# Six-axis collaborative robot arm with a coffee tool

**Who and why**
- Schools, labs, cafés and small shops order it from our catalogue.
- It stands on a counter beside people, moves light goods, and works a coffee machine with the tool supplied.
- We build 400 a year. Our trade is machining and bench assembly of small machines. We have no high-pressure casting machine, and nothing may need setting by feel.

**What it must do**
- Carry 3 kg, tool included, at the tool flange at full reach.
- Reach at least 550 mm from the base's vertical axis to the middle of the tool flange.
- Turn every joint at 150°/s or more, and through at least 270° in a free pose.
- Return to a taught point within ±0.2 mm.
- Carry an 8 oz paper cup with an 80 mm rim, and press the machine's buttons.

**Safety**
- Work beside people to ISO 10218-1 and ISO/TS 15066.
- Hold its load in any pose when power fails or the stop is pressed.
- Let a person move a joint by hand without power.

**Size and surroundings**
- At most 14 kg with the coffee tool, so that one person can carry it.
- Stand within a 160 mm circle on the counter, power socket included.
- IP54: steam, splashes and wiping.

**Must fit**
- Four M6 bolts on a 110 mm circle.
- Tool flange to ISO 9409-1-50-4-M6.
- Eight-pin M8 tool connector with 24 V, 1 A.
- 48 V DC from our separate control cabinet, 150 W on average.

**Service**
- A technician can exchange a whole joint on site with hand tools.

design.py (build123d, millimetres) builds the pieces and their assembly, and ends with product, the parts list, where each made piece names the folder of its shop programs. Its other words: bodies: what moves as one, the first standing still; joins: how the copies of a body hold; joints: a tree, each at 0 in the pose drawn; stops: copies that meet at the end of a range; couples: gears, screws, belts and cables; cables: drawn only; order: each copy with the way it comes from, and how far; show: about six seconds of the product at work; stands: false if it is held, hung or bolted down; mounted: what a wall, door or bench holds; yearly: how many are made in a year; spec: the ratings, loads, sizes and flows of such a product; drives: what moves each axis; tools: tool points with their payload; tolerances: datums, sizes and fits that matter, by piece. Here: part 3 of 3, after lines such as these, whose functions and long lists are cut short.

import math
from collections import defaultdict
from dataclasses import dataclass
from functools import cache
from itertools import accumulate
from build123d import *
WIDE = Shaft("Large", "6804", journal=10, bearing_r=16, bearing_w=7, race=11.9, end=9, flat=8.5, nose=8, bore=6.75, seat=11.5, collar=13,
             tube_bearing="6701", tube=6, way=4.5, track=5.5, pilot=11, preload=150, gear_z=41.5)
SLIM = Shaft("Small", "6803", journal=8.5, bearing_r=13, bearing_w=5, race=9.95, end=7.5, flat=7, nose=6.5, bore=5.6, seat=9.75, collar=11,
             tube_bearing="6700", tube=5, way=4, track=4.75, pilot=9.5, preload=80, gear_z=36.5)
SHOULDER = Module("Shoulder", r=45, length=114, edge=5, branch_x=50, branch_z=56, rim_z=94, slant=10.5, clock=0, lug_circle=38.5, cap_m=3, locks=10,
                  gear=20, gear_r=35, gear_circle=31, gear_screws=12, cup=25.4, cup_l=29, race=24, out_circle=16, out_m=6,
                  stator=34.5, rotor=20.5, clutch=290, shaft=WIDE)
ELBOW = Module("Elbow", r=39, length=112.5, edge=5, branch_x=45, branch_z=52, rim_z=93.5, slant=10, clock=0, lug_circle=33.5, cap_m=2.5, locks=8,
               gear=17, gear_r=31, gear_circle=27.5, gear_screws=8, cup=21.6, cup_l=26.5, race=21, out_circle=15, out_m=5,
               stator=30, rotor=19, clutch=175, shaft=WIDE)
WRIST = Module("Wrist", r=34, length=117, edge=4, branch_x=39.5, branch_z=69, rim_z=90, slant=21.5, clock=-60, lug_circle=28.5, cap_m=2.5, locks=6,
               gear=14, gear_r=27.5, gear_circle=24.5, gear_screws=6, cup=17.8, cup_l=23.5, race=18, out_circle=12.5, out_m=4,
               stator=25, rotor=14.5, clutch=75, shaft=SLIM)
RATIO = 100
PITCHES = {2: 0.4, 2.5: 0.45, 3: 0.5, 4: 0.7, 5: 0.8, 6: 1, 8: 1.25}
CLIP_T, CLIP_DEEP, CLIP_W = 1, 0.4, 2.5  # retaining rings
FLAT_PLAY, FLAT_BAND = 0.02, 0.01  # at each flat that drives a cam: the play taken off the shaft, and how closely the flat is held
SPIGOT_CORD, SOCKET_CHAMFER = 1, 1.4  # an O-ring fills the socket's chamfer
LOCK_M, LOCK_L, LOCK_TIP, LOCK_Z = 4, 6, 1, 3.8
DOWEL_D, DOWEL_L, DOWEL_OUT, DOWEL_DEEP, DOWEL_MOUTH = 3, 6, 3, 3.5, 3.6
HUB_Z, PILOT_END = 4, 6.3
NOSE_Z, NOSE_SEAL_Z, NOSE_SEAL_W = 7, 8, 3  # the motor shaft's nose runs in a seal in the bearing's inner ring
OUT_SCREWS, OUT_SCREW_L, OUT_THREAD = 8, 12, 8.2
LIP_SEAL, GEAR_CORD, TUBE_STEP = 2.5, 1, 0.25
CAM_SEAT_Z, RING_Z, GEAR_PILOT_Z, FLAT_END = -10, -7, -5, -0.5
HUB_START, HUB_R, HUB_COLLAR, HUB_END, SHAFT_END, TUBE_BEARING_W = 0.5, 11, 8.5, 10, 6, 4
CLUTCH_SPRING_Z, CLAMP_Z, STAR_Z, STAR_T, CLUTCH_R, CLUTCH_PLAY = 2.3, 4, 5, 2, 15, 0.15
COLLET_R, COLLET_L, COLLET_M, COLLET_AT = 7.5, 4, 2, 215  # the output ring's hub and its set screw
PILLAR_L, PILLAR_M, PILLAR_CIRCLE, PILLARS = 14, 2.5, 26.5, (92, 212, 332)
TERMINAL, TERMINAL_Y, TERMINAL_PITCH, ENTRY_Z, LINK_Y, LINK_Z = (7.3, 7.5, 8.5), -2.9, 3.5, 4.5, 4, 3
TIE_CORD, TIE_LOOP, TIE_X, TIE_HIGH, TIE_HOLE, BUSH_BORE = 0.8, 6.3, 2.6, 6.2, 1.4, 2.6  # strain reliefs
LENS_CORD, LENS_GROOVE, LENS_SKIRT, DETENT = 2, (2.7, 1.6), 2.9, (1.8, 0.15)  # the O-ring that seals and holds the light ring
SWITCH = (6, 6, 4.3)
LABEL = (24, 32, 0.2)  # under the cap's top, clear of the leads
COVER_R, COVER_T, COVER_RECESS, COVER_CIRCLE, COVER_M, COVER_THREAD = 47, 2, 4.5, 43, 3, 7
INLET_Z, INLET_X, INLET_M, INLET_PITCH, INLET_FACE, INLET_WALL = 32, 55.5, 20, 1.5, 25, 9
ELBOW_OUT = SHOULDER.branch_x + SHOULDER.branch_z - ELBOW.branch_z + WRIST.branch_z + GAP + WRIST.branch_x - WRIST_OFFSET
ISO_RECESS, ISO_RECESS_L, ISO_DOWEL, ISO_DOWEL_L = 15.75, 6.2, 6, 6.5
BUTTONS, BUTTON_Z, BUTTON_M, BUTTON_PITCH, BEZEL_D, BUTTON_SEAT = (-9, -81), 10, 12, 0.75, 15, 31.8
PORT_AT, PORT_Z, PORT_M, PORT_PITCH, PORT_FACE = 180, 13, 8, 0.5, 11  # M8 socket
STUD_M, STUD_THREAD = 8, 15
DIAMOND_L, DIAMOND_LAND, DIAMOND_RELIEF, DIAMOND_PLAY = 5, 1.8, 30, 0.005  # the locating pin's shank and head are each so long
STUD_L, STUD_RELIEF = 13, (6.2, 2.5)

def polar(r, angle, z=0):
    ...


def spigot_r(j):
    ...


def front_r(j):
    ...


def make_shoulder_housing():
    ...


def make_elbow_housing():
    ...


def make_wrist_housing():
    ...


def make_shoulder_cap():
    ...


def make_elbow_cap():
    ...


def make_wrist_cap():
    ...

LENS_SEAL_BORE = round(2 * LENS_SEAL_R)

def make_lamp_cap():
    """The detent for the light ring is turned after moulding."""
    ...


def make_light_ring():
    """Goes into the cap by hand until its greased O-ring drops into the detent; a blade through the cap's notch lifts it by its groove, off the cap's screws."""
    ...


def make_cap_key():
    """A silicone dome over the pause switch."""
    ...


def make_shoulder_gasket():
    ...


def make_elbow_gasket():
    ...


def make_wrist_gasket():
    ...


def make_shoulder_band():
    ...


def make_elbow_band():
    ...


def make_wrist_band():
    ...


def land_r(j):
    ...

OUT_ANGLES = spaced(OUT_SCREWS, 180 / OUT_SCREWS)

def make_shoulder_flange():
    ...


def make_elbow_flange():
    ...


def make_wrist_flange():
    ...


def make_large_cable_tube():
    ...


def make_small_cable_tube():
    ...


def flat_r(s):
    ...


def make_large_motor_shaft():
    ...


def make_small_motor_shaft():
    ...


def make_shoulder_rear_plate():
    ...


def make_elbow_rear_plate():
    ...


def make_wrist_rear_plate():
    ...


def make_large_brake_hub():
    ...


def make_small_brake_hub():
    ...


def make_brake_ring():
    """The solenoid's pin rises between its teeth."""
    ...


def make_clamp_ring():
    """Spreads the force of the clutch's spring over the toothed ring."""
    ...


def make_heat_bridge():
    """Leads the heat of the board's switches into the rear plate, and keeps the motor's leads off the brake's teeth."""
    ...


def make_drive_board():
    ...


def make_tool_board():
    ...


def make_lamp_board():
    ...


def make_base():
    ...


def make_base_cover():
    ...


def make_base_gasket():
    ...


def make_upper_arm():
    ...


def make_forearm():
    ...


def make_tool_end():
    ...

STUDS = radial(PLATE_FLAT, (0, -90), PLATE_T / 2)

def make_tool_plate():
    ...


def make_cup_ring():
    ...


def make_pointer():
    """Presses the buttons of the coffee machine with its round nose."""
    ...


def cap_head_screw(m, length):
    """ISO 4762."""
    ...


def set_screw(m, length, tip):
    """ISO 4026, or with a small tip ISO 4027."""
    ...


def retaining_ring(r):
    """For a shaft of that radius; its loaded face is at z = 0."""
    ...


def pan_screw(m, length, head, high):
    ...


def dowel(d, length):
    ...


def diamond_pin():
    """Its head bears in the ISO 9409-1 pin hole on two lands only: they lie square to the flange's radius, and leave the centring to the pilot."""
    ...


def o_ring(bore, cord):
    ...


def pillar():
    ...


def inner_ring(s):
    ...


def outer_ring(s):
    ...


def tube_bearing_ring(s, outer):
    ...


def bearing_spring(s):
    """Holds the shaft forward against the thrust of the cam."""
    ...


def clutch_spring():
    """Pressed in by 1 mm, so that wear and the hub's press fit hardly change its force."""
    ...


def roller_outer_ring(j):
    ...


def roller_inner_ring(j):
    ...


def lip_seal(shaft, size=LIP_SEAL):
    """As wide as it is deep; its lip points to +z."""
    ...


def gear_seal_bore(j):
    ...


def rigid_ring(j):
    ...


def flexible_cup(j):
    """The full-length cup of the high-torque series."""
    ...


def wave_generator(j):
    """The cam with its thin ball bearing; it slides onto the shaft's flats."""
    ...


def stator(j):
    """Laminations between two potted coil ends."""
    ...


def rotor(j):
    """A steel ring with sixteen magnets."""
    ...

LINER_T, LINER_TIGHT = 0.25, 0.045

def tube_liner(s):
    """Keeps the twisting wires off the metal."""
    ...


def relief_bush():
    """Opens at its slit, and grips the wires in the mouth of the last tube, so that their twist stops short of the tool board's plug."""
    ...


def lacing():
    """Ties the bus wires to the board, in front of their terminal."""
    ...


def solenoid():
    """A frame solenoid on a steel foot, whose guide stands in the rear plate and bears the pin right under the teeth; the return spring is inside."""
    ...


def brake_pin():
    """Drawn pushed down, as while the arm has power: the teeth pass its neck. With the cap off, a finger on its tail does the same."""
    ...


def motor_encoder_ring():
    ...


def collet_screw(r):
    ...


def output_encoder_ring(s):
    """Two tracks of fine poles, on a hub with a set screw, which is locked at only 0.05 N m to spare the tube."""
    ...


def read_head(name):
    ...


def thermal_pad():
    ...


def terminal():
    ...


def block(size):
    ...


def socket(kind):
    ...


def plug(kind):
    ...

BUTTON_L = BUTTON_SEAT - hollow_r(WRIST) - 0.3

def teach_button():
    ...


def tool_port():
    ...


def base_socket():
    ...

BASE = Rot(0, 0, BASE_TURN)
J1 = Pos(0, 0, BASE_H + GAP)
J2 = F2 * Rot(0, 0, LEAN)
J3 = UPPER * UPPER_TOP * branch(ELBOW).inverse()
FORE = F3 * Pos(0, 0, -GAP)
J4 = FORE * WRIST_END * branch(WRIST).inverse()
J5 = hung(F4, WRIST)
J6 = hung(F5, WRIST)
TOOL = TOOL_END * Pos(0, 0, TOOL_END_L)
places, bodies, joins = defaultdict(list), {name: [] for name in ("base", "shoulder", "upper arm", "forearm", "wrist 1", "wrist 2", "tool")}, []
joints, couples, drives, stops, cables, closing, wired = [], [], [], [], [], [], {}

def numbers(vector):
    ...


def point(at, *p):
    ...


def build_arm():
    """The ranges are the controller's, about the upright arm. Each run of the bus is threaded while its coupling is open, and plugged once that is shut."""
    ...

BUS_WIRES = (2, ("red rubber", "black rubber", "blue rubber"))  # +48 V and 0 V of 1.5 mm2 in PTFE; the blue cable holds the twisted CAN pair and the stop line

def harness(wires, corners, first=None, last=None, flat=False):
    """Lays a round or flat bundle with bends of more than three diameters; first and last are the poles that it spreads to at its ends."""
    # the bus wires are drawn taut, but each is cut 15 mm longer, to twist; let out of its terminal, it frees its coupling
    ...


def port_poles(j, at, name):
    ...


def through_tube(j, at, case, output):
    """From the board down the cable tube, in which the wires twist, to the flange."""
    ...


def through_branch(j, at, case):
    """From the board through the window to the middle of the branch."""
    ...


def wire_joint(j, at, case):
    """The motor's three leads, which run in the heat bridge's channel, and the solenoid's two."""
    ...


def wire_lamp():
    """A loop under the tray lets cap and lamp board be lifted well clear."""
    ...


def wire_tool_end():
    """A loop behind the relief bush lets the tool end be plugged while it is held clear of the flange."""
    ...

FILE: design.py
def wire_arm():
    j1, j2, j3, j4, j5, j6 = modules = ((SHOULDER, J1, "shoulder"), (SHOULDER, J2, "upper arm"), (ELBOW, J3, "upper arm"), (WRIST, J4, "forearm"), (WRIST, J5, "wrist 1"), (WRIST, J6, "wrist 2"))
    for module in modules:
        wire_joint(*module)
    inlet = [("base", point(BASE, x, 0, INLET_Z)) for x in (0, INLET_X - INLET_WALL - 3)]
    forearm = [("forearm", point(FORE, x, 0, z)) for x, z in ((0, -25), (30, -ELBOW_OUT))]
    harness(BUS_WIRES, through_tube(*j1, "base") + inlet, first=port_poles(*j1[:2], "tube"))
    harness(BUS_WIRES, through_branch(*j2) + through_branch(*j3)[::-1], first=port_poles(*j2[:2], "branch"), last=port_poles(*j3[:2], "branch"))
    for tube, between, branched in ((j2, [], j1), (j3, forearm, j4), (j4, [], j5), (j5, [], j6)):
        corners = through_tube(*tube, branched[2]) + between + through_branch(*branched)[::-1]
        harness(BUS_WIRES, corners, first=port_poles(*tube[:2], "tube"), last=port_poles(*branched[:2], "branch"))
    wire_lamp()
    wire_tool_end()


order = build_arm()
wire_arm()


def copies(piece, shape):
    return [place * shape for place in places[piece]]


if __name__ == "__main__":
    assembly = Compound(children=[
        *copies("Base", make_base()),  # Base
        *copies("Base cover", make_base_cover()),  # Base cover
        *copies("Base gasket", make_base_gasket()),  # Base gasket
        *copies("Shoulder housing", make_shoulder_housing()),  # Shoulder housing
        *copies("Large motor shaft", make_large_motor_shaft()),  # Large motor shaft
        *copies("Shoulder rear plate", make_shoulder_rear_plate()),  # Shoulder rear plate
        *copies("Large brake hub", make_large_brake_hub()),  # Large brake hub
        *copies("Brake ring", make_brake_ring()),  # Brake ring
        *copies("Clamp ring", make_clamp_ring()),  # Clamp ring
        *copies("Shoulder flange", make_shoulder_flange()),  # Shoulder flange
        *copies("Large cable tube", make_large_cable_tube()),  # Large cable tube
        *copies("Heat bridge", make_heat_bridge()),  # Heat bridge
        *copies("Drive board", make_drive_board()),  # Drive board
        *copies("Shoulder gasket", make_shoulder_gasket()),  # Shoulder gasket
        *copies("Shoulder cap", make_shoulder_cap()),  # Shoulder cap
        *copies("Shoulder band", make_shoulder_band()),  # Shoulder band
        *copies("Elbow housing", make_elbow_housing()),  # Elbow housing
        *copies("Elbow rear plate", make_elbow_rear_plate()),  # Elbow rear plate
        *copies("Elbow flange", make_elbow_flange()),  # Elbow flange
        *copies("Elbow gasket", make_elbow_gasket()),  # Elbow gasket
        *copies("Elbow cap", make_elbow_cap()),  # Elbow cap
        *copies("Elbow band", make_elbow_band()),  # Elbow band
        *copies("Wrist housing", make_wrist_housing()),  # Wrist housing
        *copies("Small motor shaft", make_small_motor_shaft()),  # Small motor shaft
        *copies("Wrist rear plate", make_wrist_rear_plate()),  # Wrist rear plate
        *copies("Small brake hub", make_small_brake_hub()),  # Small brake hub
        *copies("Wrist flange", make_wrist_flange()),  # Wrist flange
        *copies("Small cable tube", make_small_cable_tube()),  # Small cable tube
        *copies("Wrist gasket", make_wrist_gasket()),  # Wrist gasket
        *copies("Wrist cap", make_wrist_cap()),  # Wrist cap
        *copies("Wrist band", make_wrist_band()),  # Wrist band
        *copies("Lamp cap", make_lamp_cap()),  # Lamp cap
        *copies("Lamp board", make_lamp_board()),  # Lamp board
        *copies("Cap key", make_cap_key()),  # Cap key
        *copies("Light ring", make_light_ring()),  # Light ring
        *copies("Upper arm", make_upper_arm()),  # Upper arm
        *copies("Forearm", make_forearm()),  # Forearm
        *copies("Tool end", make_tool_end()),  # Tool end
        *copies("Tool board", make_tool_board()),  # Tool board
        *copies("Tool plate", make_tool_plate()),  # Tool plate
        *copies("Cup ring", make_cup_ring()),  # Cup ring
        *copies("Pointer", make_pointer()),  # Pointer
        *copies("Base socket", base_socket()),  # Base socket
        *copies("Shoulder stator", stator(SHOULDER)),  # Shoulder stator
        *copies("Shoulder rotor", rotor(SHOULDER)),  # Shoulder rotor
        *copies("Large wave spring", bearing_spring(WIDE)),  # Large wave spring
        *copies("Motor encoder ring", motor_encoder_ring()),  # Motor encoder ring
        *copies("Brake solenoid", solenoid()),  # Brake solenoid
        *copies("Brake pin", brake_pin()),  # Brake pin
        *copies("Shoulder clutch spring", clutch_spring()),  # Shoulder clutch spring
        *copies("Elbow clutch spring", clutch_spring()),  # Elbow clutch spring
        *copies("Wrist clutch spring", clutch_spring()),  # Wrist clutch spring
        *copies("Clutch retaining ring", retaining_ring(HUB_R)),  # Clutch retaining ring
        *copies("Large cam retaining ring", retaining_ring(WIDE.end)),  # Large cam retaining ring
        *copies("Large shaft seal", lip_seal(WIDE.nose, NOSE_SEAL_W)),  # Large shaft seal
        *copies("Bearing 6701 inner ring", tube_bearing_ring(WIDE, False)),  # Bearing 6701 inner ring
        *copies("Bearing 6701 outer ring", tube_bearing_ring(WIDE, True)),  # Bearing 6701 outer ring
        *copies("Small cam retaining ring", retaining_ring(SLIM.end)),  # Small cam retaining ring
        *copies("Small shaft seal", lip_seal(SLIM.nose, NOSE_SEAL_W)),  # Small shaft seal
        *copies("Bearing 6700 inner ring", tube_bearing_ring(SLIM, False)),  # Bearing 6700 inner ring
        *copies("Bearing 6700 outer ring", tube_bearing_ring(SLIM, True)),  # Bearing 6700 outer ring
        *copies("Encoder set screw", set_screw(COLLET_M, COLLET_M, 0.75 * COLLET_M)),  # Encoder set screw
        *copies("Thermal pad", thermal_pad()),  # Thermal pad
        *copies("Power terminal", terminal()),  # Power terminal
        *copies("Shoulder roller bearing outer ring", roller_outer_ring(SHOULDER)),  # Shoulder roller bearing outer ring
        *copies("Shoulder rigid ring", rigid_ring(SHOULDER)),  # Shoulder rigid ring
        *copies("Shoulder roller bearing inner ring", roller_inner_ring(SHOULDER)),  # Shoulder roller bearing inner ring
        *copies("Shoulder flexible cup", flexible_cup(SHOULDER)),  # Shoulder flexible cup
        *copies("Shoulder wave generator", wave_generator(SHOULDER)),  # Shoulder wave generator
        *copies("Shoulder lip seal", lip_seal(SHOULDER.race)),  # Shoulder lip seal
        *copies("Large output encoder ring", output_encoder_ring(WIDE)),  # Large output encoder ring
        *copies("Large tube liner", tube_liner(WIDE)),  # Large tube liner
        *copies("Encoder read head", read_head("output")),  # Encoder read head
        *copies("Motor read head", read_head("motor")),  # Motor read head
        *copies("Bus socket", socket("Bus")),  # Bus socket
        *copies("Bus plug", plug("Bus")),  # Bus plug
        *copies("Motor socket", socket("Motor")),  # Motor socket
        *copies("Motor plug", plug("Motor")),  # Motor plug
        *copies("Pair socket", socket("Pair")),  # Pair socket
        *copies("Pair plug", plug("Pair")),  # Pair plug
        *copies("Relief bush", relief_bush()),  # Relief bush
        *copies("Lacing", lacing()),  # Lacing
        *copies("Standoff", pillar()),  # Standoff
        *copies("Sealing screw M3x16", cap_head_screw(3, 16)),  # Sealing screw M3x16
        *copies("Sealing screw M3x25", cap_head_screw(3, 25)),  # Sealing screw M3x25
        *copies("Elbow stator", stator(ELBOW)),  # Elbow stator
        *copies("Elbow rotor", rotor(ELBOW)),  # Elbow rotor
        *copies("Elbow roller bearing outer ring", roller_outer_ring(ELBOW)),  # Elbow roller bearing outer ring
        *copies("Elbow rigid ring", rigid_ring(ELBOW)),  # Elbow rigid ring
        *copies("Elbow roller bearing inner ring", roller_inner_ring(ELBOW)),  # Elbow roller bearing inner ring
        *copies("Elbow flexible cup", flexible_cup(ELBOW)),  # Elbow flexible cup
        *copies("Elbow wave generator", wave_generator(ELBOW)),  # Elbow wave generator
        *copies("Elbow lip seal", lip_seal(ELBOW.race)),  # Elbow lip seal
        *copies("Sealing screw M2.5x16", cap_head_screw(2.5, 16)),  # Sealing screw M2.5x16
        *copies("Sealing screw M2.5x25", cap_head_screw(2.5, 25)),  # Sealing screw M2.5x25
        *copies("Wrist stator", stator(WRIST)),  # Wrist stator
        *copies("Wrist rotor", rotor(WRIST)),  # Wrist rotor
        *copies("Small wave spring", bearing_spring(SLIM)),  # Small wave spring
        *copies("Wrist roller bearing outer ring", roller_outer_ring(WRIST)),  # Wrist roller bearing outer ring
        *copies("Wrist rigid ring", rigid_ring(WRIST)),  # Wrist rigid ring
        *copies("Wrist roller bearing inner ring", roller_inner_ring(WRIST)),  # Wrist roller bearing inner ring
        *copies("Wrist flexible cup", flexible_cup(WRIST)),  # Wrist flexible cup
        *copies("Wrist wave generator", wave_generator(WRIST)),  # Wrist wave generator
        *copies("Wrist lip seal", lip_seal(WRIST.race)),  # Wrist lip seal
        *copies("Small output encoder ring", output_encoder_ring(SLIM)),  # Small output encoder ring
        *copies("Small tube liner", tube_liner(SLIM)),  # Small tube liner
        *copies("Sealing screw M2.5x40", cap_head_screw(2.5, 40)),  # Sealing screw M2.5x40
        *copies("Signal socket", socket("Signal")),  # Signal socket
        *copies("Signal plug", plug("Signal")),  # Signal plug
        *copies("Port socket", socket("Port")),  # Port socket
        *copies("Port plug", plug("Port")),  # Port plug
        *copies("Pause switch", block(SWITCH)),  # Pause switch
        *copies("Hold label", block(LABEL)),  # Hold label
        *copies("Teach button", teach_button()),  # Teach button

        *copies("Tool port", tool_port()),  # Tool port
        *copies("Cover screw", pan_screw(COVER_M, 8, 5.7, 1.65)),  # Cover screw
        *copies("Shoulder spigot seal", o_ring(2 * spigot_r(SHOULDER), SPIGOT_CORD)),  # Shoulder spigot seal
        *copies("Bearing 6804 inner ring", inner_ring(WIDE)),  # Bearing 6804 inner ring
        *copies("Bearing 6804 outer ring", outer_ring(WIDE)),  # Bearing 6804 outer ring
        *copies("Screw M2.5x10", cap_head_screw(2.5, 10)),  # Screw M2.5x10
        *copies("Screw M2x6", cap_head_screw(2, 6)),  # Screw M2x6
        *copies("Shoulder gear seal", o_ring(gear_seal_bore(SHOULDER), GEAR_CORD)),  # Shoulder gear seal
        *copies("Screw M3x40", cap_head_screw(3, 40)),  # Screw M3x40
        *copies("Screw M3x35", cap_head_screw(3, 35)),  # Screw M3x35
        *copies("Coupling dowel", dowel(DOWEL_D, DOWEL_L)),  # Coupling dowel
        *copies("Shoulder flange seal", lip_seal(land_r(SHOULDER))),  # Shoulder flange seal
        *copies("Screw M6x12", cap_head_screw(6, 12)),  # Screw M6x12
        *copies("Screw M2.5x6", cap_head_screw(2.5, 6)),  # Screw M2.5x6
        *copies("Coupling screw", set_screw(LOCK_M, LOCK_L, LOCK_TIP)),  # Coupling screw
        *copies("Elbow gear seal", o_ring(gear_seal_bore(ELBOW), GEAR_CORD)),  # Elbow gear seal
        *copies("Elbow flange seal", lip_seal(land_r(ELBOW))),  # Elbow flange seal
        *copies("Screw M5x12", cap_head_screw(5, 12)),  # Screw M5x12
        *copies("Elbow spigot seal", o_ring(2 * spigot_r(ELBOW), SPIGOT_CORD)),  # Elbow spigot seal
        *copies("Bearing 6803 inner ring", inner_ring(SLIM)),  # Bearing 6803 inner ring
        *copies("Bearing 6803 outer ring", outer_ring(SLIM)),  # Bearing 6803 outer ring
        *copies("Wrist gear seal", o_ring(gear_seal_bore(WRIST), GEAR_CORD)),  # Wrist gear seal
        *copies("Wrist flange seal", lip_seal(land_r(WRIST))),  # Wrist flange seal
        *copies("Screw M4x12", cap_head_screw(4, 12)),  # Screw M4x12
        *copies("Wrist spigot seal", o_ring(2 * spigot_r(WRIST), SPIGOT_CORD)),  # Wrist spigot seal
        *copies("Light ring seal", o_ring(LENS_SEAL_BORE, LENS_CORD)),  # Light ring seal
        *copies("Lamp board screw", pan_screw(2.2, 6.5, 4.2, 1.8)),  # Lamp board screw
        *copies("Screw M2x5", cap_head_screw(2, 5)),  # Screw M2x5
        *copies("Tool dowel", diamond_pin()),  # Tool dowel
        *copies("Screw M4x20", cap_head_screw(4, 20)),  # Screw M4x20
        *copies("Screw M6x20", cap_head_screw(6, 20)),  # Screw M6x20
    ])


# ================================================================ the product
RED, SILVER, BRIGHT = "#7c1f27 paint", "#a9abb0 paint", "#c9cbd0 paint"
CASTING, BAR, SHELL = "aluminium A356", "aluminium 6061-T6", "PC-ABS"
MODULES = (SHOULDER, ELBOW, WRIST)


def made(name, material, finish, **more):
    return {name: {"folder": name.lower().replace(" ", "_"), "material": material, "finish": finish, **more}}


def bought(name, what, material, finish, grams, **more):
    return {name: {"bought": what, "material": material, "finish": finish, "grams": grams, **more}}


def thread(male, d, pitch, start, end):
    return {"male": male, "d": d, "pitch": pitch, "from": numbers(start), "to": numbers(end)}


# gear unit: outer ring, inner ring, rigid ring, cup, wave generator; then stator and rotor
GRAMS = {SHOULDER: (335, 85, 90, 42, 70, 215, 90), ELBOW: (270, 80, 75, 30, 48, 175, 70), WRIST: (220, 48, 72, 20, 32, 120, 35)}
MOTORS = {SHOULDER: "69x22, 48 V 230 W, 0.74 N m", ELBOW: "60x22, 48 V 160 W, 0.5 N m", WRIST: "50x22, 48 V 100 W, 0.27 N m"}


def module_pieces(j):
    gear = f"strain wave reducer, size {j.gear}, {RATIO}:1, high-torque type with a hollow cup {j.cup_l} long, with crossed roller bearing, cam bore H7 with two flats"
    motor = f"frameless torque motor {MOTORS[j]}"
    outer, inner, rigid, cup, cam, coil, magnets = GRAMS[j]
    holes = [thread(False, j.out_m, PITCHES[j.out_m], polar(j.out_circle, a, HUB_Z), polar(j.out_circle, a, HUB_Z + OUT_THREAD)) for a in OUT_ANGLES]
    return {
        **made(f"{j.name} housing", CASTING, RED),
        **made(f"{j.name} cap", SHELL, BRIGHT),
        **made(f"{j.name} gasket", "foam", "#9a9c9e rubber"),
        **made(f"{j.name} band", "rubber EPDM", "#9a9c9e rubber"),
        **made(f"{j.name} flange", BAR, "aluminium"),
        **made(f"{j.name} rear plate", BAR, "aluminium"),
        **bought(f"{j.name} roller bearing outer ring", gear, "steel", "steel", outer),
        **bought(f"{j.name} roller bearing inner ring", gear, "steel", "steel", inner, threads=holes),
        **bought(f"{j.name} rigid ring", gear, "steel", "blackened steel", rigid),
        **bought(f"{j.name} flexible cup", gear, "steel", "steel", cup),
        **bought(f"{j.name} wave generator", gear, "steel", "steel", cam),
        **bought(f"{j.name} lip seal", f"lip seal {2 * j.race}x{2 * (j.race + LIP_SEAL):g}x{LIP_SEAL}, sold with the gear", "rubber NBR", "black rubber", 1),
        **bought(f"{j.name} stator", motor, "steel", "copper", coil),
        **bought(f"{j.name} rotor", motor, "steel", "blackened steel", magnets),
        f"{j.name} gear seal": {"bought": f"ORING {gear_seal_bore(j)}x{GEAR_CORD}"},
        f"{j.name} spigot seal": {"bought": f"ORING {2 * spigot_r(j)}x{SPIGOT_CORD}"},
        **bought(f"{j.name} flange seal", f"thin lip seal {2 * land_r(j):g}x{2 * front_r(j)}x{LIP_SEAL}, springless, packed with grease", "rubber NBR", "black rubber", 1.5),
        **bought(f"{j.name} clutch spring", f"nested wave spring for a {2 * HUB_R} mm shaft, {j.clutch} N at {CLAMP_Z - CLUTCH_SPRING_Z:.1f} mm", "spring steel", "steel", 1, flexible=True),
    }


def clip_piece(name, r):
    return bought(name, f"retaining ring (circlip) for a {2 * r:g} mm shaft, {CLIP_T} thick", "spring steel", "blackened steel", round(0.15 * r, 1), flexible=True)


def shaft_pieces(s):
    grub = thread(False, COLLET_M, PITCHES[COLLET_M], collet_screw(COLLET_R).position, collet_screw(s.track).position)
    bearing = f"sealed thin ball bearing {s.tube_bearing}-2RS, {2 * s.tube}x{2 * s.end:g}x{TUBE_BEARING_W}"
    return {
        **made(f"{s.name} motor shaft", "alloy steel 42CrMo4", "blackened steel"),
        **made(f"{s.name} cable tube", BAR, "aluminium"),
        **made(f"{s.name} brake hub", "alloy steel 42CrMo4", "steel"),
        **bought(f"{s.name} tube liner", f"flanged PTFE sleeve {2 * s.way:g}x{LINER_T}", "PTFE", "white plastic", round(0.32 * s.way, 1)),
        **bought(f"{s.name} wave spring", f"nested wave spring for a {s.bearing} bearing, {s.preload} N", "spring steel", "steel", 0.6, flexible=True),
        **bought(f"{s.name} output encoder ring", f"two-track nonius encoder ring, absolute, 32 pole pairs of 1.28 mm, hub bore {2 * s.track:g}", "steel", "dark grey plastic", 10, threads=[grub]),
        **bought(f"{s.name} shaft seal", f"rotary shaft seal {2 * s.nose:g}x{2 * s.pilot:g}x{NOSE_SEAL_W}", "rubber NBR", "black rubber", 1),
        **bought(f"Bearing {s.tube_bearing} inner ring", bearing, "steel", "steel", 1),
        **bought(f"Bearing {s.tube_bearing} outer ring", bearing, "steel", "steel", round(0.2 * s.end, 1)),
        **clip_piece(f"{s.name} cam retaining ring", s.end),
        f"Bearing {s.bearing} inner ring": {"bought": f"BEARING {s.bearing}"},  # with two seals, which keep the gear's grease from the motor
        f"Bearing {s.bearing} outer ring": {"bought": f"BEARING {s.bearing}"},
    }


def held_flats(s):
    """Both flats that drive the cam are gauged."""
    return {"features": [{"at": [0, side * flat_r(s), (RING_Z + FLAT_END) / 2], "place": FLAT_BAND} for side in (-1, 1)]}


def sealing_screw(name):
    """Shuts the hole in the cap. It goes in dry, to 0.1 N m over the drag of its patch, which spares the plastic boss; its O-ring is left undrawn"""
    size = name.split()[-1]
    m, length = map(float, size[1:].split("x"))
    return bought(name, f"self-sealing socket cap screw {size}, with an O-ring in the face of its head and a nylon locking patch", "stainless steel", "blackened steel",
                  round(0.006 * m**2 * (length + 3 * m), 1), threads=[thread(True, m, PITCHES[m], (0, 0, 0), (0, 0, -length))])


CONNECTORS = {"Bus": "3-pole latching connector for CAN and the stop line, 60 V 1 A", "Motor": "3-pole connector 60 V 15 A", "Pair": "2-pole connector 60 V 2 A",
              "Signal": "8-pole two-row connector 60 V 1.5 A", "Port": "8-pole two-row connector 60 V 1.5 A, second coding"}
# 48 V on its 64 ohms pushes with over 2 N at full stroke, against a spring of 1 to 1.3 N; after 50 ms the board chops it down to 1 W
SOLENOID = "locking solenoid 17x11x10, 48 V, 36 W for 50 ms and 1 W holding, with return spring and guided, hardened bolt"
pieces = {
    **made("Base", CASTING, SILVER),
    **made("Base cover", "aluminium 5052-H32", "aluminium"),
    **made("Base gasket", "foam", "#9a9c9e rubber"),
    **made("Upper arm", CASTING, SILVER),
    **made("Forearm", CASTING, SILVER),
    **made("Lamp cap", SHELL, BRIGHT),
    **made("Light ring", "PC", "#63e088 plastic"),
    **made("Cap key", "silicone", "#26262a rubber"),
    **made("Brake ring", "steel C45", "steel"),
    **made("Clamp ring", "spring steel", "steel"),
    **made("Heat bridge", BAR, "aluminium"),
    **made("Drive board", "FR4", "green plastic"),
    **made("Tool board", "FR4", "green plastic"),
    **made("Lamp board", "FR4", "green plastic"),
    **made("Tool end", BAR, "aluminium"),
    **made("Tool plate", BAR, "aluminium", threads=[thread(False, STUD_M, PITCHES[STUD_M], at.position, point(at, 0, 0, -STUD_THREAD)) for at in STUDS]),
    **made("Cup ring", "aluminium 7075-T6", "aluminium"),
    **made("Pointer", BAR, "aluminium", threads=[thread(True, STUD_M, PITCHES[STUD_M], (0, 0, -STUD_RELIEF[1]), (0, 0, -STUD_L))]),
    **{name: piece for j in MODULES for name, piece in module_pieces(j).items()},
    **{name: piece for s in (WIDE, SLIM) for name, piece in shaft_pieces(s).items()},
    **bought("Brake solenoid", SOLENOID, "steel", "blue plastic", 17),
    **bought("Brake pin", SOLENOID, "steel", "steel", 3.5),
    **bought("Motor encoder ring", f"magnetic encoder ring, incremental with index, poles of 1.2 mm, bore {2 * HUB_R}", "aluminium", "dark grey plastic", 5),
    **bought("Encoder read head", "two-track nonius Hall encoder chip, 17 bit, 3.3 V, DFN 5x5", "plastic", "black plastic", 0.1),
    **bought("Motor read head", "differential Hall encoder chip for a fine pole ring, 3.3 V, QFN 4x4", "plastic", "black plastic", 0.1),
    **bought("Power terminal", f"2-pole surface-mount screw terminal, {TERMINAL_PITCH} pitch, 1.5 mm2, 160 V 17.5 A", "PA6", "#3f9a5a plastic", 1.2),
    **bought("Thermal pad", "insulating thermal gap pad 3 W/mK, 1.2 thick, sticky on one side", "silicone", "#7fa3c8 rubber", 0.3),
    **bought("Relief bush", f"slit strain relief bush for a {2 * (SLIM.way - LINER_T):g} mm hole, bore {BUSH_BORE}", "rubber", "black rubber", 0.4),
    **clip_piece("Clutch retaining ring", HUB_R),
    **bought("Lacing", f"waxed lacing cord {TIE_CORD}", "PA6", "white plastic", 0.1),
    **bought("Pause switch", "tactile switch 6x6x4.3, 5 N", "plastic", "black plastic", 0.3),
    **bought("Hold label", "printed polyester label 24x32, self-adhesive: 'The arm falls when this brake is freed. A second person must hold it first.'", "plastic", "#f2c230 plastic", 0.2),
    **bought("Standoff", f"hexagon standoff M{PILLAR_M}x{PILLAR_L}, male and female", "brass", "brass", 1.4,
             threads=[thread(True, PILLAR_M, PITCHES[PILLAR_M], (0, 0, 0), (0, 0, -4.5)), thread(False, PILLAR_M, PITCHES[PILLAR_M], (0, 0, PILLAR_L), (0, 0, PILLAR_L - 6.5))]),
    **{name: piece for kind, what in CONNECTORS.items() for half, finish in (("socket", "white plastic"), ("plug", "#d9b44a plastic"))
       for name, piece in bought(f"{kind} {half}", f"{what}, keyed {half}", "PA6", finish, 0.6 if kind == "Motor" else 0.2).items()},
    **bought("Teach button", "sealed metal push button M12, 24 V, IP65", "stainless steel", "chrome", 8, threads=[thread(True, BUTTON_M, BUTTON_PITCH, (0, 0, 0), (0, 0, -BUTTON_L))]),
    **bought("Tool port", "M8 panel socket, 8 poles, 30 V 1.5 A, IP67", "brass", "chrome", 6, threads=[thread(True, PORT_M, PORT_PITCH, (0, 0, 0), (0, 0, -BUTTON_L))]),
    **bought("Base socket", "round panel socket M20, 6 poles, 60 V 25 A, IP67", "brass", "chrome", 45, threads=[thread(True, INLET_M, INLET_PITCH, (0, 0, 0), (0, 0, -INLET_WALL - 3))]),
    **{name: {"bought": "ISO4762 " + name.split()[1]} for name in places if name.startswith("Screw M")},
    **{name: piece for screw in places if screw.startswith("Sealing screw") for name, piece in sealing_screw(screw).items()},
    "Screw M6x20": {"bought": "ISO4762 M6x20", "finish": "stainless steel"},
    **bought("Coupling screw", f"cone-point socket set screw M{LOCK_M}x{LOCK_L}, ISO 4027", "steel", "blackened steel", 0.4,
             threads=[thread(True, LOCK_M, PITCHES[LOCK_M], (0, 0, 0), (0, 0, (LOCK_M - LOCK_TIP) / 2 - LOCK_L))]),
    "Encoder set screw": {"bought": f"ISO4026 M{COLLET_M}x{COLLET_M}"},
    "Cover screw": {"bought": f"ISO7380 M{COVER_M}x8"},
    "Light ring seal": {"bought": f"ORING {LENS_SEAL_BORE}x{LENS_CORD}"},
    "Lamp board screw": {"bought": "TAPPING 2.2x6.5"},
    "Coupling dowel": {"bought": f"ISO2338 {DOWEL_D}x{DOWEL_L}"},
    **bought("Tool dowel", f"diamond locating pin {ISO_DOWEL}x{2 * DIAMOND_L}, shank m6, head g6", "steel", "steel", 1.9),
}

product = {
    "name": "Six-axis collaborative robot arm, 3 kg, with coffee tool",
    "yearly": 400,
    "pieces": pieces,
    "bodies": bodies,
    "tolerances": {f"{s.name} motor shaft": held_flats(s) for s in (WIDE, SLIM)},
    "joins": joins,
    "joints": joints,
    "stops": stops,
    "couples": couples,
    "drives": drives,
    "tools": [{"on": "Tool end-1", "at": numbers(TOOL.position), "payload_kg": 3}],
    # Rails: 48 V, 3 A on average and 21 A for a moment, from the cabinet, which holds the fuse and the braking resistor, to the base socket, and on from board to board by the red and black wires.
    #   A clamp diode on each drive board takes what the wiring throws back. Step-down converters make 12 V, 0.15 A (gate drivers, lamp board) and 3.3 V, 0.1 A (controller, CAN, read heads)
    #   on each drive board, and 24 V, 1 A and 3.3 V, 0.05 A on the tool board.
    # Motors J1 to J6: the three-phase bridge of their own drive board, by the yellow, green and white leads; 12 A peak on J1 and J2, 9 A on J3, 5 A on the wrist.
    # Brakes J1 to J6: 48 V, 0.75 A to pull in and 0.12 A to hold, from a low-side switch on their own drive board, by the thin red and black pair; without current the bolt rises between the teeth.
    # Encoders: two read heads under each drive board, on its SPI bus. The output ring tells which turn the motor is in, and the motor's ring, from its index, gives the fine position.
    # Commands: the CAN pair in the blue cable, beside the power wires; every node has a crystal.
    # Teach buttons and tool port: inputs and outputs of the tool board, by a pair each and by eight wires. Light ring and pause key: the lamp board, by four thin wires from the J6 drive board.
    # Stop button: on the hand stick of the cabinet. The axes brake to rest, and after 0.5 s at most a safety relay opens two channels: the 48 V, ahead of the braking resistor, and the stop line
    #   in the blue cable. That line enables each board's 12 V converter: without it gate drivers and brake switch are dead, whatever the firmware does and however the motors feed the bus.
    "cables": cables,
    "order": order,
    "show": [
        {"move": {"J1": 35, "J2": -25, "J3": 10, "J4": -15, "J5": -35}, "seconds": 1.2},
        {"move": {"J1": 35, "J2": 5, "J3": -25, "J4": -20, "J5": -35}, "seconds": 1},
        {"move": {"J1": -60, "J2": -15, "J3": -10, "J4": -25, "J5": 30, "J6": -180}, "seconds": 1.4},
        {"move": {"J6": 180}, "seconds": 1.7},
        {"move": {"J1": 0, "J2": 0, "J3": 0, "J4": 0, "J5": 0, "J6": 0}, "seconds": 1.3},
    ],
    "stands": False,
    "mounted": ["Base-1"],
    "spec": {"grams": 12650, "volts": 48, "watts": 150, "ip": 54, "mates": [["Base-1", "PCD 110"], ["Tool end-1", "PCD 50"]]},
}
